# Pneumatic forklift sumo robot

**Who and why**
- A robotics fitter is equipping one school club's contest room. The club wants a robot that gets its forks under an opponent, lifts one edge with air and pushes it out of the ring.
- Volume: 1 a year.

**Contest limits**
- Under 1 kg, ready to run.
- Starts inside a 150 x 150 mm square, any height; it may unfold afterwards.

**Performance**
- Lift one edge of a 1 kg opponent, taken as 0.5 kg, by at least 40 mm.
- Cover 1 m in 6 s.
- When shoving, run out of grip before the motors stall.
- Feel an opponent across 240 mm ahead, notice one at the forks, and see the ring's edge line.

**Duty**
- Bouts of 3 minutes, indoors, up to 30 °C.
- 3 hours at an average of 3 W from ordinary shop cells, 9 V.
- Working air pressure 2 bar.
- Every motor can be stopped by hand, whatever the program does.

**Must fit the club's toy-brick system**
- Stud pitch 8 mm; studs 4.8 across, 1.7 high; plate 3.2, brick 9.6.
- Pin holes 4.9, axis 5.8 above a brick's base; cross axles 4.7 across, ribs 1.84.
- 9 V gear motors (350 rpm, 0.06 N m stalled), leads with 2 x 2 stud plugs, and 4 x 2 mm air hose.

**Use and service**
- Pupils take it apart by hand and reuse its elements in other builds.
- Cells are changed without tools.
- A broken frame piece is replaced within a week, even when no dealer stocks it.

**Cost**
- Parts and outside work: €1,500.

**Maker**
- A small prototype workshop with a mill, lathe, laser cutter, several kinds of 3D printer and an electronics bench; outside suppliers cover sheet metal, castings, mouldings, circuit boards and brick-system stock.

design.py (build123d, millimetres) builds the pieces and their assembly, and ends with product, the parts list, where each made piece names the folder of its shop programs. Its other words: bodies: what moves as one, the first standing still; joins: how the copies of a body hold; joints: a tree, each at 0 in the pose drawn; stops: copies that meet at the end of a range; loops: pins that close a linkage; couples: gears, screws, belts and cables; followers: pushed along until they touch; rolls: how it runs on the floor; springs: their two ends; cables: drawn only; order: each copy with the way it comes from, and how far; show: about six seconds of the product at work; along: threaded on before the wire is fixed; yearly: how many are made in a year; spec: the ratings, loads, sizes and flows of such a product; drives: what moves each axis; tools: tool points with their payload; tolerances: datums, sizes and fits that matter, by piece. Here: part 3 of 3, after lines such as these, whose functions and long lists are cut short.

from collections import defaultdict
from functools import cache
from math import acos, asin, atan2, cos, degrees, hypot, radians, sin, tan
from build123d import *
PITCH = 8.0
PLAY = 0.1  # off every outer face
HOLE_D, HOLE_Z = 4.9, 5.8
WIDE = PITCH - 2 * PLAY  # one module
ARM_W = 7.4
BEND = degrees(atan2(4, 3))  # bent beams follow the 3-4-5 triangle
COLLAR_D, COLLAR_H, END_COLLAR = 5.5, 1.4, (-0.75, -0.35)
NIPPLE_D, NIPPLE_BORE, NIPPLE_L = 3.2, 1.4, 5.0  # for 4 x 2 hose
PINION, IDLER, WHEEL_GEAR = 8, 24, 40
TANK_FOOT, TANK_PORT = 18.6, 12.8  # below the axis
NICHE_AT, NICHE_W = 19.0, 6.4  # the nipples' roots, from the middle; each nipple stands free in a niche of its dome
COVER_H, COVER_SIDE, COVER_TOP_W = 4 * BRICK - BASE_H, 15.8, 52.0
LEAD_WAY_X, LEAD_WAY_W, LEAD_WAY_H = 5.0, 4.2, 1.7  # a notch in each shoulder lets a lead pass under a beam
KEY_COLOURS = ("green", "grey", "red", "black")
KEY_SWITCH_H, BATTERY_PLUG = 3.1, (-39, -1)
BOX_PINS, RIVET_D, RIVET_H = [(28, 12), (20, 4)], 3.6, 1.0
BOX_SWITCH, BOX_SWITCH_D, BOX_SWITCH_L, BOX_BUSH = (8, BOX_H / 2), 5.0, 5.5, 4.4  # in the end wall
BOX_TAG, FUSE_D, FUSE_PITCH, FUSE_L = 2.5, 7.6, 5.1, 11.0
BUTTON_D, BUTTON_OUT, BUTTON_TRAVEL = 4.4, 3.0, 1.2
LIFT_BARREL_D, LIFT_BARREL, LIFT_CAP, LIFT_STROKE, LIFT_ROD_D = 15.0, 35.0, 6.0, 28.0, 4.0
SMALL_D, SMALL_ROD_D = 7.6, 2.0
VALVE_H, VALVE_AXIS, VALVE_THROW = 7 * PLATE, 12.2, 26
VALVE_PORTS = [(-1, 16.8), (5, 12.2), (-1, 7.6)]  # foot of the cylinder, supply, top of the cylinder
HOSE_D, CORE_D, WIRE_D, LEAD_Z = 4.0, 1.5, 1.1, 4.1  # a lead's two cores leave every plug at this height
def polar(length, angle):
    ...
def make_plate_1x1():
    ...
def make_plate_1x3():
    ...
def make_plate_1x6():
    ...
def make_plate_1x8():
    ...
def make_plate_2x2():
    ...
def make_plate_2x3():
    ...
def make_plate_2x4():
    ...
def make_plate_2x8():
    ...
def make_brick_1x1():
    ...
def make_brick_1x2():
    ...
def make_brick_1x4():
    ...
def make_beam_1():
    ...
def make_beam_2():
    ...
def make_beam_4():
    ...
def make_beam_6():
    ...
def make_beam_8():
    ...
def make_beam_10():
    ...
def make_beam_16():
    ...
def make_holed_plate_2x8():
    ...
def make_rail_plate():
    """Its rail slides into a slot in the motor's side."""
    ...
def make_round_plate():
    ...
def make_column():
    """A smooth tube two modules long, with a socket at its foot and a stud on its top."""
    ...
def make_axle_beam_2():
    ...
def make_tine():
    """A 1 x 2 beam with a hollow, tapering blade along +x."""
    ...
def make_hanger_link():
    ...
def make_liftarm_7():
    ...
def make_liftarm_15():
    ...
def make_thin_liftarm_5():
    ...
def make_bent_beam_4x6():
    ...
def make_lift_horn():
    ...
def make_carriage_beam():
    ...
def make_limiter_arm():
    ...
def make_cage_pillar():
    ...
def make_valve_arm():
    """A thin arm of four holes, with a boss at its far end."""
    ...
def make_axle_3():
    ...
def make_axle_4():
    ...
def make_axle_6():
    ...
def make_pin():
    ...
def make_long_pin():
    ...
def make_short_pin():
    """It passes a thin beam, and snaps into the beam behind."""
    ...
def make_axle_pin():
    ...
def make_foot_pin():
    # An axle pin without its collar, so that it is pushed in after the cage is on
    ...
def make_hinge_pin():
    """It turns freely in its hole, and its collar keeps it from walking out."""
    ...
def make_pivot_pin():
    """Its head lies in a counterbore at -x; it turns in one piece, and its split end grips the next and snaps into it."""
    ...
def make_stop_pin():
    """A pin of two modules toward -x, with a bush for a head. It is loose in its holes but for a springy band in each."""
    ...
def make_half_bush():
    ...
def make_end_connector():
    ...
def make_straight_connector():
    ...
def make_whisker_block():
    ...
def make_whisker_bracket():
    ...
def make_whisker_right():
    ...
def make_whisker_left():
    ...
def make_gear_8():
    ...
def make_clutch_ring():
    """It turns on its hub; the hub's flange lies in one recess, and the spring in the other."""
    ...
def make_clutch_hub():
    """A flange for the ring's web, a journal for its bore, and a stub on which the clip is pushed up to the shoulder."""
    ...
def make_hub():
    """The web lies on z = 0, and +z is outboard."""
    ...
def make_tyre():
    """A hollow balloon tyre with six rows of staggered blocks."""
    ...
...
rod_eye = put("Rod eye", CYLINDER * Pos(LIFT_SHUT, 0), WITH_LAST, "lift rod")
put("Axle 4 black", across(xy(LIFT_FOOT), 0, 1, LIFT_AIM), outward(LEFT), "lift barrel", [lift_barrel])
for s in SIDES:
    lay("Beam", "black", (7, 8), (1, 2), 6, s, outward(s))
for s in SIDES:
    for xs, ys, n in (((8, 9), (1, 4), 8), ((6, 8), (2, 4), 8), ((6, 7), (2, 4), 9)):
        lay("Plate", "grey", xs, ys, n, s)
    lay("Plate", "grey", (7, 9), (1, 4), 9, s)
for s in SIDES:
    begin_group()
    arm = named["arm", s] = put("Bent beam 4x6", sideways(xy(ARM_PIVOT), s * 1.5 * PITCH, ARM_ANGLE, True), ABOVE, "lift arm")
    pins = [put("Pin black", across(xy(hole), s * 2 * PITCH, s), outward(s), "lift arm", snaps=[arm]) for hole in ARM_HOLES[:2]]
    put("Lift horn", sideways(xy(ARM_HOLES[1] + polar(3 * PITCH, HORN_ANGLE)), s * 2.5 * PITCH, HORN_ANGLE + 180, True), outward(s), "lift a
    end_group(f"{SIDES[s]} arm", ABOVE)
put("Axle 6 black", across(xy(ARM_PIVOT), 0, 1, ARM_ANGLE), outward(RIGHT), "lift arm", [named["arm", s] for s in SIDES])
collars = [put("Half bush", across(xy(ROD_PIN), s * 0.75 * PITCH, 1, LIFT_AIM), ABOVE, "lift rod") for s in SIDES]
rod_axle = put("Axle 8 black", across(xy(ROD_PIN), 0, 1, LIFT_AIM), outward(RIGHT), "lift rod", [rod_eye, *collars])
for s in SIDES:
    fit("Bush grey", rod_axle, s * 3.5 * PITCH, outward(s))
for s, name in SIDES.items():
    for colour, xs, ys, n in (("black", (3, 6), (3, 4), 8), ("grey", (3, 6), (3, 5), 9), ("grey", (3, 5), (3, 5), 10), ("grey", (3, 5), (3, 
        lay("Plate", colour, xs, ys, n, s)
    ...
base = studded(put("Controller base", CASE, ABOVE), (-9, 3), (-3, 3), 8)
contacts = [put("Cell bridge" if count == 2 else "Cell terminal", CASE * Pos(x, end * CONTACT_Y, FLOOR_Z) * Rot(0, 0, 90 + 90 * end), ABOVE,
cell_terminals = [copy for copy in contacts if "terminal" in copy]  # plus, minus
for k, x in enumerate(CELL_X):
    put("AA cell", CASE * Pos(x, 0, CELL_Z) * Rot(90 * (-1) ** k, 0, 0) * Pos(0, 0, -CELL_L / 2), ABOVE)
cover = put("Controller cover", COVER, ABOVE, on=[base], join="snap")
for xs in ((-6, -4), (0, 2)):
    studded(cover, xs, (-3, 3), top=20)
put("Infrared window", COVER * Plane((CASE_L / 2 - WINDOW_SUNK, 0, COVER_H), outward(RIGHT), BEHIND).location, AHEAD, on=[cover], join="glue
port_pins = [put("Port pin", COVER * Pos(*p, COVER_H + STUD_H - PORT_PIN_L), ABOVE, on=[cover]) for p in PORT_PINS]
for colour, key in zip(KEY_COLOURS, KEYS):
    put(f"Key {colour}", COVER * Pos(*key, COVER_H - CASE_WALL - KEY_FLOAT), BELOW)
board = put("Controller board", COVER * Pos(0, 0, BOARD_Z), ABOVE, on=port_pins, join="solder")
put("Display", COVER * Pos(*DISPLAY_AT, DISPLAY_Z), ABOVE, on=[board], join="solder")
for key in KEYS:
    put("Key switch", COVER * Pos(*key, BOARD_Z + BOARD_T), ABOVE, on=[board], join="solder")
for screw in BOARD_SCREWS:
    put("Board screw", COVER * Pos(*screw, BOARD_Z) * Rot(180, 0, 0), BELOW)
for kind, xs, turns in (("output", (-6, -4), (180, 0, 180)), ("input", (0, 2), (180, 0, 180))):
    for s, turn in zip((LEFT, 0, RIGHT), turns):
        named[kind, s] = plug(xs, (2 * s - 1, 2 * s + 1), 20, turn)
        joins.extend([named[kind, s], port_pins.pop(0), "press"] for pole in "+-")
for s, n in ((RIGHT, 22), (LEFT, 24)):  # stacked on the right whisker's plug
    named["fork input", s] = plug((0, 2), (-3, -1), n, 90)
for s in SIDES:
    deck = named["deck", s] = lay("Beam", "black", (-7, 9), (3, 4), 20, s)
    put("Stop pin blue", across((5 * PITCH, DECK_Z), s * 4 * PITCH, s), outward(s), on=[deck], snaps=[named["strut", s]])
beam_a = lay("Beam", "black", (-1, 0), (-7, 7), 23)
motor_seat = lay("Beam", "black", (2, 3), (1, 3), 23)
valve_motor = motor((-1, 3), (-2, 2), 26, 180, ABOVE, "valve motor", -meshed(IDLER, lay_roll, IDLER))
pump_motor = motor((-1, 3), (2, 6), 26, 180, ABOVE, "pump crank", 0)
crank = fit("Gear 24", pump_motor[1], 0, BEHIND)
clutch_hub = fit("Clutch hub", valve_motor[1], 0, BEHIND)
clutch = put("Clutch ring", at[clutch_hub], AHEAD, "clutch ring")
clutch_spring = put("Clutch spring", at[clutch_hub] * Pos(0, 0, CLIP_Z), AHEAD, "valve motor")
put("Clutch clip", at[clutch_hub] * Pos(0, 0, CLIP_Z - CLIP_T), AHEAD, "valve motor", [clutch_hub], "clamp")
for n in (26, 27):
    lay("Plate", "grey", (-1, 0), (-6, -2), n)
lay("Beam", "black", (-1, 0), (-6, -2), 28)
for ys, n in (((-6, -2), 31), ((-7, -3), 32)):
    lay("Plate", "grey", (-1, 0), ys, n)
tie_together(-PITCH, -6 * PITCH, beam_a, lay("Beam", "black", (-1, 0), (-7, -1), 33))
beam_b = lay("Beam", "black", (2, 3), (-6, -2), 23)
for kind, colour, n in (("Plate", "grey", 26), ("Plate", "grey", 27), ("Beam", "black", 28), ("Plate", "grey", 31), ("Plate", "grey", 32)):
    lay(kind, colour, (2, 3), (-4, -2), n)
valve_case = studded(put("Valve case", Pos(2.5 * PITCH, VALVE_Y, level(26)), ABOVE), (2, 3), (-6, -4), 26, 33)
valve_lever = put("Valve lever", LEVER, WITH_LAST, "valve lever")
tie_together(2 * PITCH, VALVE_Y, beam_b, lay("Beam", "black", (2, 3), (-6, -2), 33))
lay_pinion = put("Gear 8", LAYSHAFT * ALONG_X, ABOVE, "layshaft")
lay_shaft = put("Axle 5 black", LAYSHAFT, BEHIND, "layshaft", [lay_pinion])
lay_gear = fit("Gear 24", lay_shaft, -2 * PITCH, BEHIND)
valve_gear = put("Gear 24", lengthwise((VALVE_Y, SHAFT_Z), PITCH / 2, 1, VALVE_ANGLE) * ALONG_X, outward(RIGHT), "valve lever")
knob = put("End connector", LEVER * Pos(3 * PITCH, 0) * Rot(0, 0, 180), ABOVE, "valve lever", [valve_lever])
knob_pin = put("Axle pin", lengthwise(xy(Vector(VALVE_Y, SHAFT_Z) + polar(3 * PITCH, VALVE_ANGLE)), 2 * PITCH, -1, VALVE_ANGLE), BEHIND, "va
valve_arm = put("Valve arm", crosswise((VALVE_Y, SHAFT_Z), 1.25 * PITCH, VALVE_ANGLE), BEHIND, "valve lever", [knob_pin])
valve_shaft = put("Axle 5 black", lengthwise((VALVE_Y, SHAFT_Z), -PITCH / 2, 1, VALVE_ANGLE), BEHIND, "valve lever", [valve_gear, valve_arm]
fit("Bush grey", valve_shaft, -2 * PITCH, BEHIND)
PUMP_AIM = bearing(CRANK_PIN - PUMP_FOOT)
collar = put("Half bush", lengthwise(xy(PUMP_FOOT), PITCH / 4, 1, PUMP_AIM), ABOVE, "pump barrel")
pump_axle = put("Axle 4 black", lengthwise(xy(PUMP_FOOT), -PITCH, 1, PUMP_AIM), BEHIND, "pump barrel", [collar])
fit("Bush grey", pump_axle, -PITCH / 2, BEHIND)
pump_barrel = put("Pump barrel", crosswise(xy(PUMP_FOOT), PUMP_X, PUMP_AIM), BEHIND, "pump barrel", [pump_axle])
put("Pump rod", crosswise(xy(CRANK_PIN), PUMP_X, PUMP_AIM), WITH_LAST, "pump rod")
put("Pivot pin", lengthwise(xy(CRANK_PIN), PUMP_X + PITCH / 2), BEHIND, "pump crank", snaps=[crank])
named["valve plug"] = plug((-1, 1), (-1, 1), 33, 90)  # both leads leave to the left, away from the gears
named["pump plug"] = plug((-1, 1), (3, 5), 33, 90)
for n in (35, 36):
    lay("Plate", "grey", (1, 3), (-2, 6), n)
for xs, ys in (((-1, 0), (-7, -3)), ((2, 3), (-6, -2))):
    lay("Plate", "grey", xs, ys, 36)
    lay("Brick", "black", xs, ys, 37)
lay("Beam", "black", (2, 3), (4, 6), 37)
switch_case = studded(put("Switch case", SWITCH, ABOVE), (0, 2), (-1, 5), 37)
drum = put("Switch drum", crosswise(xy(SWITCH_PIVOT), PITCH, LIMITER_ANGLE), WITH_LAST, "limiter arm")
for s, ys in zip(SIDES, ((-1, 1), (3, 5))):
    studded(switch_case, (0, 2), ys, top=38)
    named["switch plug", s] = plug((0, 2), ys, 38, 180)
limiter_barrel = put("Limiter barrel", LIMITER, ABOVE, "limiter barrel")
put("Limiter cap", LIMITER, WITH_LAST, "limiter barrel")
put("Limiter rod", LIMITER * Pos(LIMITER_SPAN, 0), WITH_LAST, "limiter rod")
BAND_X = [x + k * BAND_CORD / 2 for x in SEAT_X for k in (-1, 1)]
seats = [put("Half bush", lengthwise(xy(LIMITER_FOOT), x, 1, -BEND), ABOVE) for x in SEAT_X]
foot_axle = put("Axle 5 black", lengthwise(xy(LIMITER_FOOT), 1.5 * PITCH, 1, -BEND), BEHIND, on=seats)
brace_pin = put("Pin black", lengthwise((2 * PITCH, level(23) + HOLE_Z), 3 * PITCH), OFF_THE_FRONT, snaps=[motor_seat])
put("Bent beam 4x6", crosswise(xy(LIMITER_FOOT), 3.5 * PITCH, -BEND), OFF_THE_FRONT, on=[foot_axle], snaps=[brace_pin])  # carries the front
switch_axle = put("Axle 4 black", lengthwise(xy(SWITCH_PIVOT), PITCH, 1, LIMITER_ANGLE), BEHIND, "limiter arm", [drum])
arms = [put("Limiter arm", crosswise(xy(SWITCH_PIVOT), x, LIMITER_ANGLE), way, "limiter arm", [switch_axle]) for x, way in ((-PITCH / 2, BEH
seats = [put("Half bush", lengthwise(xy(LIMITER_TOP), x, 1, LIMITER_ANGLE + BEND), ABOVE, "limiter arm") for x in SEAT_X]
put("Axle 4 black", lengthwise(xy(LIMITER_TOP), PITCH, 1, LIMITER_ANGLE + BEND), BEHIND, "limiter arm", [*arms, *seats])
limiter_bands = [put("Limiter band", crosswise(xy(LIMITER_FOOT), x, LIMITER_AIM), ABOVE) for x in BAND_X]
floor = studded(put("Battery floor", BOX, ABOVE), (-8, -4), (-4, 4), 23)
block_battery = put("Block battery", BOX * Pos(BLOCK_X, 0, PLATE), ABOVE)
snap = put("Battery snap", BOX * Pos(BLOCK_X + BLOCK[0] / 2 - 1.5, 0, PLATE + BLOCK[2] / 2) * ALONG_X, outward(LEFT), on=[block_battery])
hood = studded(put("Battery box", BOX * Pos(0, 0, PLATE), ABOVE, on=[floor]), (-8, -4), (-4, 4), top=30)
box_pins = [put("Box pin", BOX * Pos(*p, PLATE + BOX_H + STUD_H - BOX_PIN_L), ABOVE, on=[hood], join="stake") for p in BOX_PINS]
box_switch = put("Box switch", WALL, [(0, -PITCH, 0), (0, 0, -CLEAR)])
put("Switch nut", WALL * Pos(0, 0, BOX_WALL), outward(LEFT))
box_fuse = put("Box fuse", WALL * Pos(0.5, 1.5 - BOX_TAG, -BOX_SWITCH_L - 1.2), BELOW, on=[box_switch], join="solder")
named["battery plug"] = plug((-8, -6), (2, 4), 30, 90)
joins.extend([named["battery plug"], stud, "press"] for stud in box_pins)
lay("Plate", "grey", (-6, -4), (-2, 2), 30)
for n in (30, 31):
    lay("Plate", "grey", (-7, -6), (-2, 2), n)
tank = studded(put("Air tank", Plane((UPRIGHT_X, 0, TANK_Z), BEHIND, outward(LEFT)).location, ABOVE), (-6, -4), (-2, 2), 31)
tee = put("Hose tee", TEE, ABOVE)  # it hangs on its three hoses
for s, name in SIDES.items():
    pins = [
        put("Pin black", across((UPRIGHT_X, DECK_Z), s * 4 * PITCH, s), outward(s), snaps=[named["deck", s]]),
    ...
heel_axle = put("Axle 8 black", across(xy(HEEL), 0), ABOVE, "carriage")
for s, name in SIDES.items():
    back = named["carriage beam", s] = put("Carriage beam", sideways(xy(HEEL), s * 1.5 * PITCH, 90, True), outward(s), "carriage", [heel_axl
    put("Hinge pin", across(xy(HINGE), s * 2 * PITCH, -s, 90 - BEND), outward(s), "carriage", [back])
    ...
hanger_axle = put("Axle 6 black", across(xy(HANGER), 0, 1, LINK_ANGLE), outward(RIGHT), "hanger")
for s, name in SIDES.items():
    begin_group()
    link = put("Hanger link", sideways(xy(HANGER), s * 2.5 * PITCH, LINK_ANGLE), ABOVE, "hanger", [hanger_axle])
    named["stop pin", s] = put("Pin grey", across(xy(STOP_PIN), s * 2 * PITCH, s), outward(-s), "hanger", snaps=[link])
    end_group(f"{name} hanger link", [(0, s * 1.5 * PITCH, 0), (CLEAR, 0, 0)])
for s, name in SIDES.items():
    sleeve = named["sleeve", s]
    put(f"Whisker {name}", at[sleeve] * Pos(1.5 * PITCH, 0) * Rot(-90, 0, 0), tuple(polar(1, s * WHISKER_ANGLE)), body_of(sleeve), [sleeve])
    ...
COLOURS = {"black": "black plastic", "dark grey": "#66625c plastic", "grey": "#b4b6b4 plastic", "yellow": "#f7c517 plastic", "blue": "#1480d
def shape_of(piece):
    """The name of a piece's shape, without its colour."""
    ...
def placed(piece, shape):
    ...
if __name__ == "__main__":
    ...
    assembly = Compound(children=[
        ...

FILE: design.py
        *placed("Plate 1x1 grey", make_plate_1x1()),  # Plate 1x1 grey
        *placed("Lead plug", make_lead_plug()),  # Lead plug
        *placed("Brick 1x2 black", make_brick_1x2()),  # Brick 1x2 black
        *placed("Touch switch", make_touch_switch()),  # Touch switch
        *placed("Touch button", make_touch_button()),  # Touch button
        *placed("Plate 1x8 grey", make_plate_1x8()),  # Plate 1x8 grey
        *placed("Rail plate", make_rail_plate()),  # Rail plate
        *placed("Motor case", make_motor_case()),  # Motor case
        *placed("Motor shaft", make_motor_shaft()),  # Motor shaft
        *placed("Gear 8", make_gear_8()),  # Gear 8
        *placed("Plate 1x6 grey", make_plate_1x6()),  # Plate 1x6 grey
        *placed("Holed plate 2x8 grey", make_holed_plate_2x8()),  # Holed plate 2x8 grey
        *placed("Beam 4 black", make_beam_4()),  # Beam 4 black
        *placed("Beam 8 black", make_beam_8()),  # Beam 8 black
        *placed("Brick 1x1 black", make_brick_1x1()),  # Brick 1x1 black
        *placed("Liftarm 7", make_liftarm_7()),  # Liftarm 7
        *placed("Stop pin blue", make_stop_pin()),  # Stop pin blue
        *placed("Lift barrel", make_lift_barrel()),  # Lift barrel
        *placed("Lift cap", make_lift_cap()),  # Lift cap
        *placed("Lift rod", make_lift_rod()),  # Lift rod
        *placed("Rod eye", make_rod_eye()),  # Rod eye
        *placed("Axle 4 black", make_axle_4()),  # Axle 4 black
        *placed("Beam 1 black", make_beam_1()),  # Beam 1 black
        *placed("Plate 1x3 grey", make_plate_1x3()),  # Plate 1x3 grey
        *placed("Plate 2x2 grey", make_plate_2x2()),  # Plate 2x2 grey
        *placed("Plate 2x3 grey", make_plate_2x3()),  # Plate 2x3 grey
        *placed("Bent beam 4x6", make_bent_beam_4x6()),  # Bent beam 4x6
        *placed("Pin black", make_pin()),  # Pin black
        *placed("Lift horn", make_lift_horn()),  # Lift horn
        *placed("Axle 6 black", make_axle_6()),  # Axle 6 black
        *placed("Half bush", make_half_bush()),  # Half bush
        *placed("Plate 1x3 black", make_plate_1x3()),  # Plate 1x3 black
        *placed("Plate 2x2 black", make_plate_2x2()),  # Plate 2x2 black
        *placed("Axle beam 2 black", make_axle_beam_2()),  # Axle beam 2 black
        *placed("Axle 3 black", make_axle_3()),  # Axle 3 black
        *placed("Whisker bracket", make_whisker_bracket()),  # Whisker bracket
        *placed("Pivot pin", make_pivot_pin()),  # Pivot pin
        *placed("Whisker block", make_whisker_block()),  # Whisker block
        *placed("Straight connector", make_straight_connector()),  # Straight connector
        *placed("Whisker band", make_whisker_band()),  # Whisker band
        *placed("Conducting plate", make_conducting_plate()),  # Conducting plate
        *placed("Column", make_column()),  # Column
        *placed("Round plate", make_round_plate()),  # Round plate
        *placed("Beam 6 black", make_beam_6()),  # Beam 6 black
        *placed("Controller base", make_controller_base()),  # Controller base
        *placed("Cell terminal", make_cell_terminal()),  # Cell terminal
        *placed("Cell bridge", make_cell_bridge()),  # Cell bridge
        *placed("AA cell", make_aa_cell()),  # AA cell
        *placed("Controller cover", make_controller_cover()),  # Controller cover
        *placed("Infrared window", make_infrared_window()),  # Infrared window
        *placed("Key green", make_key()),  # Key green
        *placed("Key grey", make_key()),  # Key grey
        *placed("Key red", make_key()),  # Key red
        *placed("Key black", make_key()),  # Key black
        *placed("Controller board", make_controller_board()),  # Controller board
        *placed("Display", make_display()),  # Display
        *placed("Port pin", make_port_pin()),  # Port pin
        *placed("Key switch", make_key_switch()),  # Key switch
        *placed("Board screw", make_board_screw()),  # Board screw
        *placed("Beam 16 black", make_beam_16()),  # Beam 16 black
        *placed("Beam 2 black", make_beam_2()),  # Beam 2 black

        *placed("Clutch hub", make_clutch_hub()),  # Clutch hub
        *placed("Clutch ring", make_clutch_ring()),  # Clutch ring
        *placed("Clutch spring", make_clutch_spring()),  # Clutch spring
        *placed("Clutch clip", make_clutch_clip()),  # Clutch clip
        *placed("Thin liftarm 5", make_thin_liftarm_5()),  # Thin liftarm 5
        *placed("Short pin", make_short_pin()),  # Short pin
        *placed("Valve case", make_valve_case()),  # Valve case
        *placed("Valve lever", make_valve_lever()),  # Valve lever
        *placed("End connector", make_end_connector()),  # End connector
        *placed("Axle pin", make_axle_pin()),  # Axle pin
        *placed("Valve arm", make_valve_arm()),  # Valve arm
        *placed("Pump barrel", make_pump_barrel()),  # Pump barrel
        *placed("Pump rod", make_pump_rod()),  # Pump rod
        *placed("Plate 2x8 grey", make_plate_2x8()),  # Plate 2x8 grey
        *placed("Brick 1x4 black", make_brick_1x4()),  # Brick 1x4 black
        *placed("Switch case", make_switch_case()),  # Switch case
        *placed("Switch drum", make_switch_drum()),  # Switch drum
        *placed("Limiter barrel", make_limiter_barrel()),  # Limiter barrel
        *placed("Limiter cap", make_limiter_cap()),  # Limiter cap
        *placed("Limiter rod", make_limiter_rod()),  # Limiter rod
        *placed("Limiter arm", make_limiter_arm()),  # Limiter arm
        *placed("Limiter band", make_limiter_band()),  # Limiter band
        *placed("Battery floor", make_battery_floor()),  # Battery floor
        *placed("Block battery", make_block_battery()),  # Block battery
        *placed("Battery snap", make_battery_snap()),  # Battery snap
        *placed("Battery box", make_battery_box()),  # Battery box
        *placed("Box pin", make_box_pin()),  # Box pin
        *placed("Box switch", make_box_switch()),  # Box switch
        *placed("Switch nut", make_switch_nut()),  # Switch nut
        *placed("Box fuse", make_box_fuse()),  # Box fuse
        *placed("Plate 2x4 grey", make_plate_2x4()),  # Plate 2x4 grey
        *placed("Air tank", make_air_tank()),  # Air tank
        *placed("Hose tee", make_hose_tee()),  # Hose tee
        *placed("Liftarm 15", make_liftarm_15()),  # Liftarm 15
        *placed("Stop pin black", make_stop_pin()),  # Stop pin black
        *placed("Cage pillar", make_cage_pillar()),  # Cage pillar
        *placed("Beam 10 black", make_beam_10()),  # Beam 10 black
        *placed("Foot pin", make_foot_pin()),  # Foot pin
        *placed("Carriage beam", make_carriage_beam()),  # Carriage beam
        *placed("Hinge pin", make_hinge_pin()),  # Hinge pin
        *placed("Tine", make_tine()),  # Tine
        *placed("Beam 2 grey", make_beam_2()),  # Beam 2 grey
        *placed("Hanger link", make_hanger_link()),  # Hanger link
        *placed("Pin grey", make_pin()),  # Pin grey
        *placed("Whisker right", make_whisker_right()),  # Whisker right
        *placed("Whisker left", make_whisker_left()),  # Whisker left
        *placed("Hub", make_hub()),  # Hub
        *placed("Tyre", make_tyre()),  # Tyre
        *placed("Long pin", make_long_pin()),  # Long pin
    ])

# ======================================================================== the product

ACETAL = "acetal (POM)"
PRINTED = {  # the resin's colour, where it is neither grey nor in the piece's name
    "Clutch ring": "white",
    **dict.fromkeys(("Clutch hub", "Controller base"), "dark grey"),
    **dict.fromkeys(("Lift post", "Tine", "Controller cover"), "yellow"),
    **dict.fromkeys(("Liftarm 7", "Hanger link", "Limiter arm"), "blue"),
    **dict.fromkeys(("Bent beam 4x6", "Lift horn", "Carriage beam", "Cage pillar", "Liftarm 15", "Battery box", "Battery floor", "Infrared window"), "black"),
}
STOCK = {  # standard parts of the brick system: name, colour, material
    **{f"Axle {n} black": (f"Technic cross axle {n}L, {number}", "black", ACETAL) for n, number in ((3, 4519), (4, 3705), (5, 32073), (6, 3706), (8, 3707))},
    "Pin black": ("Technic friction pin 2780", "black", ACETAL),
    "Pin grey": ("Technic friction pin 4459", "grey", ACETAL),
    "Long pin": ("Technic long friction pin 6558", "black", ACETAL),
    "Short pin": ("Technic three-quarter pin 32002", "grey", ACETAL),
    "Stud pin": ("Technic half pin 4274", "grey", ACETAL),
    "Axle pin": ("Technic friction axle pin 43093", "grey", ACETAL),
    "Foot pin": ("Technic friction axle pin 43093, its collar trimmed off", "grey", ACETAL),
    "Hinge pin": ("Technic free axle pin 3749", "grey", ACETAL),
    "Pivot pin": ("headed acetal snap pin, 4.8 x 16", "grey", ACETAL),
    **{f"Stop pin {colour}": (f"Technic long pin with stop bush 32054, {colour}", colour, ACETAL) for colour in ("blue", "black")},
    "Bush grey": ("Technic bush 3713", "grey", "ABS"),
    "Half bush": ("Technic half bush 32123", "grey", "ABS"),
    "End connector": ("Technic axle connector 32013", "black", "ABS"),
    "Straight connector": ("Technic axle connector 32034", "black", "ABS"),
    "Gear 8": ("Technic pinion 3647, 8 teeth, m = 1", "grey", ACETAL),
    **{f"Whisker {name}": (f"Technic soft axle 14L, 32201, trimmed, as bent on the {name}", "yellow", "PA6") for name in SIDES.values()},
    "Air tank": ("Technic air tank 75974", "blue", "ABS"),
}
MOTOR_NAME = "9 V DC gear motor 71427, 350 rpm, 0.06 N m stalled, 0.36 A, suppressed"
LIFT_NAME = "double-acting pneumatic cylinder 2793, bore 13, stroke 28"
LIMITER_NAME = "small pneumatic cylinder, bore 5.6, stroke 16"
PUMP_NAME = "small piston air pump with check valves, bore 5.6"
VALVE_NAME = "three-position pneumatic lever valve 4694"
SWITCH_NAME = "9 V rotary reversing switch 6551"
TOUCH_NAME = "touch sensor 879, sprung push switch"
LIGHT_NAME = "light sensor 2982, red LED and phototransistor"
BOUGHT = {  # name, finish, material, grams
    **{piece: (name, COLOURS[colour], material, None) for piece, (name, colour, material) in STOCK.items()},
    **{f"Key {colour}": (f"{colour} silicone push cap, 6 across, with flange and stem", COLOURS[colour], "silicone", None) for colour in KEY_COLOURS},
    "Tyre": ("balloon tyre 32180, 56 x 30", "#2c2c2c rubber", "rubber NR", None),
    "Hose tee": ("brass tee for 4 x 2 hose, with a relief valve preset to open at 3 bar", "nickel", "brass C260", 4.5),
    "Motor case": (MOTOR_NAME, COLOURS["grey"], "ABS", 40), "Motor shaft": (MOTOR_NAME, COLOURS["grey"], ACETAL, 2),
    "Lift barrel": (LIFT_NAME, COLOURS["yellow"], "ABS", 4.5), "Lift cap": (LIFT_NAME, COLOURS["black"], "ABS", 1.2),
    "Lift rod": (LIFT_NAME, "stainless steel", "stainless steel 304", 3), "Rod eye": (LIFT_NAME, COLOURS["black"], "ABS", 0.4),
    "Limiter barrel": (LIMITER_NAME, COLOURS["yellow"], "ABS", 1.2), "Limiter cap": (LIMITER_NAME, COLOURS["black"], "ABS", 0.2), "Limiter rod": (LIMITER_NAME, "blackened steel", "stainless steel 304", 1.2),
    "Pump barrel": (PUMP_NAME, COLOURS["blue"], "ABS", 1.8), "Pump rod": (PUMP_NAME, "blackened steel", "stainless steel 304", 1.2),
    "Valve case": (VALVE_NAME, COLOURS["grey"], "ABS", 3.5), "Valve lever": (VALVE_NAME, COLOURS["black"], ACETAL, 0.6),
    "Switch case": (SWITCH_NAME, COLOURS["grey"], "ABS", 7), "Switch drum": (SWITCH_NAME, COLOURS["grey"], "ABS", 2),
    "Touch switch": (TOUCH_NAME, COLOURS["grey"], "ABS", 3.3), "Touch button": (TOUCH_NAME, COLOURS["yellow"], "ABS", 0.2),
    "Light sensor": (LIGHT_NAME, COLOURS["blue"], "ABS", 6), "Light sensor base": (LIGHT_NAME, COLOURS["dark grey"], "ABS", 1.5),
    "Lead plug": ("2 x 2 studded two-pole plug of a 9 V lead", COLOURS["black"], "ABS", 2.2),
    "Conducting plate": ("2 x 3 plate with two 9 V contact strips", COLOURS["white"], "ABS", 1.5),
    "Limiter band": ("silicone rubber band, 24 across, cord 1", "#d8283c rubber", "silicone", 0.1),
    "Whisker band": ("silicone rubber band, 15 across, cord 1", "white rubber", "silicone", 0.1),
    "Clutch spring": ("multi-turn wave spring with flat ends, 16 x 12, free length 4.4, 5.5 N/mm", "stainless steel", "stainless spring steel 301", 0.5),
    "Clutch clip": ("push-on retaining clip for an 8 mm shaft, 15.4 across", "blackened steel", "spring steel", 0.3),
    "AA cell": ("CELL AA", None, None, 23),
    "Cell bridge": ("double AA battery spring contact", "nickel", "spring steel", 0.7), "Cell terminal": ("single AA battery spring contact with solder tab", "nickel", "spring steel", 0.3),
    "Key switch": ("tactile switch 6 x 6, surface mount", COLOURS["black"], "PA6", 0.2),
    "Display": ("five-digit LCD module, I2C, 5 V", "#9aa596 plastic", "glass", 2),
    "Board screw": ("TAPPING 2.2x6.5", None, None, None),
    "Block battery": ("alkaline battery 6LR61, 9 V 0.55 Ah", "#30302e paint", "steel DC01", 46),
    "Battery snap": ("9 V battery snap connector", COLOURS["black"], "PP", 1.5),
    "Box switch": ("subminiature latching push switch 12 V 0.5 A, bush M5 x 0.5", COLOURS["red"], "PA6", 1.2),
    "Switch nut": ("ISO4035 M5x0.5", None, None, None),
    "Box fuse": ("resettable PTC fuse 0.4 A 60 V, radial", "#d8b030 plastic", "PA6", 0.3),
}
MORE = {
    **dict.fromkeys(("Cell bridge", "Cell terminal"), {"flexible": True}),
    "Box pin": {"set": True},
    "Box switch": {"threads": [{"male": True, "d": BOX_SWITCH_D, "pitch": 0.5, "from": [0, 0, 0], "to": [0, 0, BOX_BUSH]}]},
}


def entry(piece):
    if piece in BOUGHT:
        words = {k: v for k, v in zip(("bought", "finish", "material", "grams"), BOUGHT[piece]) if v}
    elif piece == "Controller board":
        words = {"folder": "controller_board", "material": "FR4"}
    elif piece in ("Port pin", "Box pin"):
        words = {"folder": shape_of(piece), "material": "brass C260", "finish": "tin"}
    else:
        colour = next((c for c in COLOURS if piece.endswith(" " + c)), PRINTED.get(piece, "grey"))
        words = {"folder": shape_of(piece), "material": "resin", "finish": COLOURS[colour]}
    return {**words, **MORE.get(piece, {})}


def hinge(name, on, point, axis, moves=None, **words):
    return {"name": name, "type": "hinge", "on": on, "moves": moves or name, "at": list(point), "axis": list(axis), **words}


def slide(name, on, point, axis, limits, moves=None, **words):
    return {**hinge(name, on, point, axis, moves, **words), "type": "slide", "range": limits}


def in_lift(v):
    return [v.X, 0, v.Y]


def in_module(v, x=PITCH):
    return [x, v.X, v.Y]


NOSE_UP = (0, -1, 0)
CARRIAGE_RANGE = 90 + BEND + LINK_ANGLE - degrees(asin((ARM_W + COLLAR_D) / 2 / PITCH))  # up to the stop pins
CARRIAGE_BACK = BEND + LINK_ANGLE - 90 + degrees(asin(ARM_W / PITCH))  # down to the ends of the arms
joints = [
    hinge("lift", "chassis", in_lift(ARM_PIVOT), NOSE_UP, "lift arm", range=[0, LIFT_RANGE]),
    hinge("lift barrel", "chassis", in_lift(LIFT_FOOT), NOSE_UP, range=[-1, 55]),
    slide("lift stroke", "lift barrel", in_lift(ROD_PIN), in_lift(polar(1, LIFT_AIM)), [0, LIFT_STROKE], "lift rod"),
    # Links and carriage hang freely: the floor holds them when lowered
    # The links' range is that with the carriage at its stop pins; with the carriage half back they go on to 101, folded over the roof
    hinge("hanger", "lift arm", in_lift(HANGER), NOSE_UP, range=[-76, 67], after={"lift": LIFT_RANGE, "carriage": CARRIAGE_RANGE}, holds_by="load"),
    hinge("carriage", "hanger", in_lift(HINGE), NOSE_UP, range=[CARRIAGE_BACK, CARRIAGE_RANGE], after={"lift": LIFT_RANGE}, holds_by="load"),
    hinge("valve", "chassis", (PITCH, VALVE_Y, SHAFT_Z), AHEAD, "valve lever", range=[0, 2 * VALVE_THROW]),
    hinge("layshaft", "chassis", (-PITCH / 2, LAY_Y, SHAFT_Z), AHEAD),
    hinge("clutch ring", "chassis", (-PITCH, 0, SHAFT_Z), AHEAD),
    hinge("clutch slip", "clutch ring", (-PITCH, 0, SHAFT_Z), AHEAD, "valve motor", holds_by=[clutch_spring, clutch]),  # the motor runs on when the lever is home
    hinge("pump crank", "chassis", (-PITCH, PUMP_Y, SHAFT_Z), AHEAD),
    hinge("pump barrel", "chassis", in_module(PUMP_FOOT, PUMP_X), AHEAD, range=[-6, 12]),
    slide("pump stroke", "pump barrel", in_module(CRANK_PIN, PUMP_X), in_module(polar(1, PUMP_AIM), 0), [-11.5, 1], "pump rod"),
    hinge("limiter", "chassis", in_module(SWITCH_PIVOT), BEHIND, "limiter arm", range=[0, LIMITER_RANGE], holds_by="load"),
    hinge("limiter barrel", "chassis", in_module(LIMITER_FOOT), BEHIND, range=[-1, 20]),
    slide("limiter stroke", "limiter barrel", in_module(LIMITER_TOP), in_module(polar(1, LIMITER_AIM), 0), [0, LIMITER_STROKE], "limiter rod"),
]
couples = [
    {"follows": "layshaft", "drive": "valve", "ratio": -IDLER / PINION, "between": [lay_pinion, valve_gear]},
    {"follows": "clutch ring", "drive": "layshaft", "ratio": -1, "between": [clutch, lay_gear]},
]
loops = [
    {"between": ["lift rod", "lift arm"], "at": in_lift(ROD_PIN), "axis": NOSE_UP},
    {"between": ["pump rod", "pump crank"], "at": in_module(CRANK_PIN, PUMP_X), "axis": AHEAD},
    {"between": ["limiter rod", "limiter arm"], "at": in_module(LIMITER_TOP), "axis": AHEAD},
]
# The four red bands balance 1.4 bar with the limiter down and 2.1 bar at 20 degrees, where the switch stops the pump
springs = [{"copy": copy, "from": ["chassis", in_module(LIMITER_FOOT, x)], "to": ["limiter arm", in_module(LIMITER_TOP, x)]} for copy, x in zip(limiter_bands, BAND_X)]
drives = [
    {"joint": "lift", "by": [lift_barrel, lift_rod], "rated": 0.6, "peak": 0.8, "speed": 110},
    {"joint": "valve", "by": list(valve_motor), "rated": 0.06, "peak": 0.09, "speed": 700},  # three times the clutch's 0.037 N m, less the gears' losses
    {"joint": "pump crank", "by": list(pump_motor), "rated": 0.022, "peak": 0.06, "speed": 2100},  # it runs from its own battery, switched by the limiter and not by the controller
]
followers, wheels = [], []
for s, name in SIDES.items():
    joints += [hinge(f"{name} {part}", "chassis", (x, s * 3 * PITCH, AXLE_Z), outward(LEFT)) for part, x in (("rear wheel", -WHEEL_X), ("idler", 0), ("front wheel", WHEEL_X), ("pinion", MOTOR_X))]
    rear, idler, front = (named[part, "gear", s] for part in ("rear wheel", "idler", "front wheel"))
    couples += [
        {"follows": f"{name} pinion", "drive": f"{name} rear wheel", "ratio": -WHEEL_GEAR / PINION, "between": [named["pinion", s], rear]},
        {"follows": f"{name} idler", "drive": f"{name} rear wheel", "ratio": -WHEEL_GEAR / IDLER, "between": [idler, rear]},
        {"follows": f"{name} front wheel", "drive": f"{name} idler", "ratio": -IDLER / WHEEL_GEAR, "between": [front, idler]},
    ]
    drives.append({"joint": f"{name} rear wheel", "by": list(named["drive", s]), "rated": 0.11, "peak": 0.3, "speed": 420})  # five times the motor's torque; the gears' losses are left out
    wheels += [[f"{name} {part}", named[part, "tyre", s]] for part in ("rear wheel", "front wheel")]
    band_copy, fixed, hooked = named["whisker band", s]
    springs.append({"copy": band_copy, "from": ["chassis", list(fixed)], "to": [f"{name} whisker", list(hooked)]})
    joints.append(hinge(f"{name} whisker", "chassis", (WHISKER_X, s * WHISKER_Y, BRACKET_Z), (0, 0, s), range=[0, WHISKER_RANGE]))
    button = named["whisker switch", s][1]
    joints.append(slide(f"{name} whisker button", "chassis", at[button].position, AHEAD, [0, BUTTON_TRAVEL]))
    followers.append({"joint": f"{name} whisker button", "between": [button, named["finger", s]], "toward": 1})
    button = named["fork switch", s][1]
    joints.append(slide(f"{name} fork button", "chassis", at[button].position, AHEAD, [-BUTTON_TRAVEL, 0]))
    followers.append({"joint": f"{name} fork button", "between": [button, named["fork", s][1]], "toward": 1})

FORKS_HIT = {"lift": 1.5, "hanger": -14.5, "carriage": 13}
FORKS_CLEAR = {"lift": 8, "hanger": -51, "carriage": 55}

cables = []


def station(copy, point, way):
    """A point of a copy where a cable ends, and the direction in which it leaves."""
    place = at[copy]
    return body_of(copy), (place * Pos(point)).position, (place * Pos(way)).position - place.position


def course(start, points, end, straight=0.0):
    """Body, place and direction from one station through points of the chassis to another; straight: how far a hose lies on a nipple."""
    head, foot = ([(body, p + t * k, t) for k in sorted({0, straight})] for body, p, t in (start, end))
    way = [head[-1][1], *map(Vector, points), foot[-1][1]]
    middle = [("chassis", b, (c - a).normalized()) for a, b, c in zip(way, way[1:], way[2:])]
    return head + middle + [(body, p, -t) for body, p, t in foot[::-1]]


def cable(d, finish, stations):
    cables.append({"d": d, "finish": finish, "through": [[body, list(p), list(t.normalized())] for body, p, t in stations]})


def wire(colour, start, *points, end):
    cable(WIRE_D, f"{colour} rubber", course(start, points, end))


def hose(colour, start, *points, end):
    cable(HOSE_D, f"{colour} rubber", course(start, points, end, NIPPLE_L - 0.5))


def lead(start, *points, end):
    """The two cores of a 9 V lead, side by side; it lies flat wherever it isn't steep."""
    side, cores = Vector(outward(LEFT)), {-1: [], 1: []}
    for body, p, t in course(start, points, end):
        flat = Vector(ABOVE).cross(t)
        side = (side - t * side.dot(t) if flat.length < 0.7 else flat if flat.dot(side) > 0 else -flat).normalized()
        for k, stations in cores.items():
            stations.append((body, p + side * k * CORE_D / 2, t))
    for stations in cores.values():
        cable(CORE_D, "black rubber", stations)


def tail(copy):
    """Where the lead leaves a plug."""
    return station(copy, (PITCH - PLAY - 0.5, 0, LEAD_Z), AHEAD)


def mirrored(side, *points):
    return [(x, side * y, z) for x, y, z in points]


def slack(y):
    """A loop of lead under the controller, long enough for its cover to be lifted, and the way up its front"""
    low, high = level(5), level(8) - 1.4
    return [(16, y, low), (8, y, low), (-14, y, low), (-18.2, y, (low + high) / 2), (-14, y, high), (18, y, high), (23.5, y, high), (26, y, high + 3), (26, y, high + 12)]


def in_box(*points):
    return [(BOX * Pos(p)).position for p in points]


def tee_leg(angle):
    return station(tee, polar(TEE_L - NIPPLE_L + 0.5, angle), polar(1, angle))


foot_port, supply_port, top_port = (station(valve_case, (WIDE / 2, y, z), AHEAD) for y, z in VALVE_PORTS)
tank_port = {s: station(tank, (0, -TANK_PORT, s * (NICHE_AT + 0.5)), (0, 0, s)) for s in SIDES}
tank_mouth = {s: list(p + t * (NIPPLE_L - 2)) for s, (_, p, t) in tank_port.items()}
TANK_HOLE_Z, AIR_HOLE_Z, GREY_HOSE, DARK_HOSE, BLUE_HOSE = DECK_Z + 4 * PITCH, level(23) + HOLE_Z, "#c4c6c6", "#55565a", "#1f5fd0"

# Air, about 2 bar: pump - tee - tank - valve - both ends of the lift cylinder. The tee also feeds the limiter.
# Should the limiter stick, the tee's relief valve opens at 3 bar, with about 2 MPa in the tank's wall.
through_upright = [(UPRIGHT_X, 33, TANK_HOLE_Z + 0.3), (UPRIGHT_X, 39.5, TANK_HOLE_Z - 0.3)]
hose(GREY_HOSE, tank_port[RIGHT], *mirrored(RIGHT, *through_upright), (-39, -46.5, 120), (-35.5, -49.5, 111.5), (-28.5, -46, 104.5), (-19.5, -34.5, AIR_HOLE_Z),
     *[(x, -4 * PITCH, AIR_HOLE_Z) for x in (-10, 0, 16, 26)], (34.5, -32.5, 105), (35.5, -34, 113), end=supply_port)
# The blue hose goes down beside the right arm and under it, and the grey one passes behind the raised arm
hose(BLUE_HOSE, foot_port, (34.5, -42.5, 120), (38, -44.5, 114), (38, -43, 106.5), (36.5, -35.5, 101), (38, -29, 101.5), (42.5, -26.5, 104), (46.5, -29, 107),
     *[(PILLAR_X, y, DECK_Z + k * PITCH) for y, k in ((-35, 2), (-41, 2), (-46, 1.5), (-41, 1), (-35, 1), (-30, 1))],
     (47, -22.5, 97.5), (46.5, -20, 90), (49, -19.5, 65), (47, -15, 57.5), (34.5, -11, 54), (35.5, -0.5, 52.5), end=station(lift_barrel, (LIFT_PORTS[0], PITCH + 0.3, 0), (0, 1, 0)))
hose(GREY_HOSE, top_port, (33, -40.5, 112.5), (40, -35.5, 111), (39.5, -27, 109.5), (27.5, -18, 105), (27, -4.5, 93), end=station(lift_cap, (LIFT_PORTS[1], LIFT_BARREL_D / 2 + 0.5, 0), (0, 1, 0)))

hose(DARK_HOSE, station(limiter_barrel, (LIMITER_PORTS[0], -SMALL_D / 2 - 0.5, 0), (0, -1, 0)), (9, -40, 144), (9, -42, 137), (4, -34.5, LIMITER_FOOT.Y), (-2, -4 * PITCH, LIMITER_FOOT.Y), end=tee_leg(90))
hose(DARK_HOSE, station(pump_barrel, (PUMP_PORT, -SMALL_D / 2 - 0.5, 0), (0, -1, 0)), (-20, -16, 117), (-19.5, -23, 115), (-18.5, -30, 119), end=tee_leg(180))
hose(GREY_HOSE, tee_leg(0), (-18, -26.5, 148.5), (-19, -12, 148), (-19, 16.5, 143), (-25, 46, 132), (-34.5, 49.5, 125), *through_upright[::-1], end=tank_port[LEFT])

# Rail 1, 9 V 1.5 A: from the six AA cells by the red and the black wire to the board, and through its fuse. The board makes 5 V 0.1 A for its logic and the display.
#   Left drive motor: bridge A, lead to output A. Valve motor: bridge B, lead to output B. Right drive motor: bridge C, lead to output C. Each takes 0.36 A stalled.
#   Left whisker switch: its conducting plate, lead to input 1. Right whisker switch: likewise to input 3, with 10 kohm spliced into its lead.
#   Light sensor: lead to input 2.
#   Both fork switches: two leads, stacked on input 3. With its pull-up of 10 kohm to 5 V it reads 2.5 V at rest, 5 V when the right whisker is hit, and 0 V when a fork is pressed.
#   Display: its four pins stand in the board. The red key toggles the power switch by a latch of its own, and so cuts the three motors and the logic whatever the program does.
# Rail 2, 9 V 0.4 A: from the block battery by its snap, the resettable fuse and the box switch to the box's two contact studs.
#   Pump motor: a lead from the box to the limiter's switch, and one from there to the motor. The red box switch is its stop; the controller has no say in it.
for s in SIDES:
    loop = mirrored(s, (-69, 27, 43), (-68, 34.5, 45.5), (-58, 35, 51), (-40, 35, 54), (-29, 34.5, 61), (-26, 34.5, 72), (-29, 33.6, 82), *[(x, 30.4, 85.2) for x in (-35, -45, -55)], (-61, 27, 87), (-60, 19, 91), (-54, 16, 90))
    lead(tail(named["drive plug", s]), *loop, end=tail(named["output", s]))
    notch = (COVER * Pos(LEAD_WAY_X, 0, COVER_H - LEAD_WAY_H / 2)).position
    along_case = mirrored(s, (39, 36, 81.5), (32, 34, 83.5), (10, 34.2, 83.5), (-12, 34.5, 84), (notch.X, 30, notch.Z), (notch.X, 26.5, notch.Z), (notch.X, 23.8, notch.Z), (notch.X + 0.5, 21.8, 87.5), (-14, 22.3, 91), (-8, 21, 91))
    lead(tail(named["whisker plug", s]), *along_case, end=tail(named["input", s]))
    under_post = mirrored(s, (52, 23.8, 21.2), (48, 21.8, 21.6), (42, 20, 22), (30, 20, 22), (24, 20, 27), (22, 19, 34))
    to_plug = [(27, -13, 70), (27, -3, 80), (25, 1, 88), (19, 0, 95), (12, 0, 96.5)] if s == RIGHT else [(26, 17, 78), (25.5, 12, 88), (20, 5, 96), (12, 2, 99.5), (8, -3, 101)]
    lead(tail(named["fork plug", s]), *under_post, *slack(s * 17), *to_plug, end=tail(named["fork input", s]))
lead(station(light, (PLAY - 2 * PITCH, 0, PITCH), BEHIND), (61, 0, 38), (50, 2, 38), *slack(3), (25, 4, 70), (25, 5, 80), (25, 5.5, 86), (22, 4, 90), end=tail(named["input", 0]))
lead(tail(named["valve plug"]), (-2, 14, 132.5), (-8, 17, 134), (-18, 16.5, 134), (-23.5, 15, 132), (-26.3, 13, 127), (-28.5, 9, 118), (-30, 3, 103), (-27.5, 0, 94), end=tail(named["output", 0]))
lead(tail(named["pump plug"]), (-1, 45, 132.5), (-7, 47, 137), (-12, 42, 143), (-10, 34, 147.5), end=tail(named["switch plug", LEFT]))
lead(tail(named["battery plug"]), (-56, 38, 124), (-50, 44, 134), (-33, 43, 143), (-20, 22, 148), (-11, 3, 147.5), end=tail(named["switch plug", RIGHT]))

# Inside the controller and the battery box
# The cells' wires end in the board's plug, and are long enough for the cover to be lifted and the plug pulled
RED_WAY = [(-42, -27.5, -3), (-42, -23, 2), (-36, -17, 2), (-14, -15, 2), (-8, -10, 2), (-14, -6, 2), (-32, -4, 2)]
for terminal, colour, y, way in zip(cell_terminals, ("red", "black"), (-1, 1), (RED_WAY, [(33, -27.5, -3), (33, -23, 2.5), (28, 2, 2.5), (10, 10, 2.5), (-30, 1, 2)])):
    wire(colour, station(terminal, (-4.5, -0.4, 4), ABOVE), *[(COVER * Pos(p)).position for p in way], end=station(board, (BATTERY_PLUG[0], y, -5.7), BELOW))
# The block's wires lie in loops, so that the hood lifts clear of it
plus, minus = (station(snap, (x, y, 3), ABOVE) for x, y in ((3, 1), (-3, 3)))
wire("red", plus, *in_box((23, 6, 6.2), (28.5, 3, 6.2), (28.5, -10, 6.5), (26.5, -12, 9), (26.8, -6, 9), (26.8, 4, 8)), end=station(box_fuse, (FUSE_PITCH, 0, 0), (0, 1, 0)))
wire("red", station(box_switch, (0, BOX_TAG, -BOX_SWITCH_L - 2), BELOW), *in_box((23, 12, 17)), end=station(box_pins[0], (0, 0, 0), BELOW))
wire("black", minus, *in_box((23, -2, 16), (24, -11, 16), (28.5, -11, 18), (27, -2, 19.5)), end=station(box_pins[1], (RIVET_D / 2, 0, 0.3), AHEAD))

product = {
    "name": "LEGO pneumatic forklift sumo robot",
    "yearly": 1,  # one contest robot
    "pieces": {piece: entry(piece) for piece in places},
    "bodies": dict(bodies),
    "joins": joins,  # studs, bushes and axles hold by friction alone, so each resin's exposure is first set with a test piece on stock studs, pins and axles
    "tolerances": {"together": [["Bent beam 4x6", "Lift horn"]]},  # each horn is clamped on its arm, and a 4.9 reamer is run through both pin holes
    "joints": joints,
    "stops": [{"joint": "carriage", "at": CARRIAGE_RANGE, "between": [named["carriage beam", s], named["stop pin", s]]} for s in SIDES],
    "couples": couples,
    "loops": loops,
    "followers": followers,
    "springs": springs,
    "drives": drives,
    "rolls": {"along": [1, 0, 0], "wheels": wheels},
    # The payload is one edge of a 1 kg opponent, an estimate. It about balances the robot over its front axle: standing still, the robot may nod
    # 6 degrees and lean with 1 N on the light sensor's case, clear of the lenses; pushing, the opponent's reaction holds its tail down
    "tools": [{"on": named["fork", RIGHT][0], "at": [HEEL.X + 3 * PITCH, -2.5 * PITCH, HEEL.Y], "payload_kg": 0.5}],
    "cables": cables,
    "order": order,
    "show": [
        {"move": {"roll": 50, "pump crank": 720, "limiter": 20}, "seconds": 1.1},
        {"move": {"roll": 80, "right whisker": 70, "left whisker": 70}, "seconds": 0.6},
        {"move": FORKS_HIT, "seconds": 0.2},
        {"move": {"valve": 2 * VALVE_THROW}, "seconds": 0.3},
        {"move": {**FORKS_CLEAR, "clutch slip": 180}, "seconds": 0.3},
        {"move": {"lift": 55, "hanger": -74, "limiter": 0}, "seconds": 1.0},
        {"move": {"roll": 160, "pump crank": 1440, "limiter": 20}, "seconds": 1.1},
        {"move": {"valve": 0}, "seconds": 0.3},
        {"move": {**FORKS_CLEAR, "clutch slip": 0}, "seconds": 0.7},
        {"move": {"lift": 0, "hanger": 0, "carriage": 0}, "seconds": 0.3},
        {"move": {"roll": 110, "right whisker": 0, "left whisker": 0}, "seconds": 0.6},
    ],
    "spec": {
        "grams": 964,
        "volts": 9,
        "watts": 3,
        "run_hours": 3,
        "loads": [{"in": tank, "bar": 2}],
        "flows": [{"of": "air", "bar": 2, "in": tank_mouth[LEFT], "out": tank_mouth[RIGHT], "bore": 1.2}],
    },
}
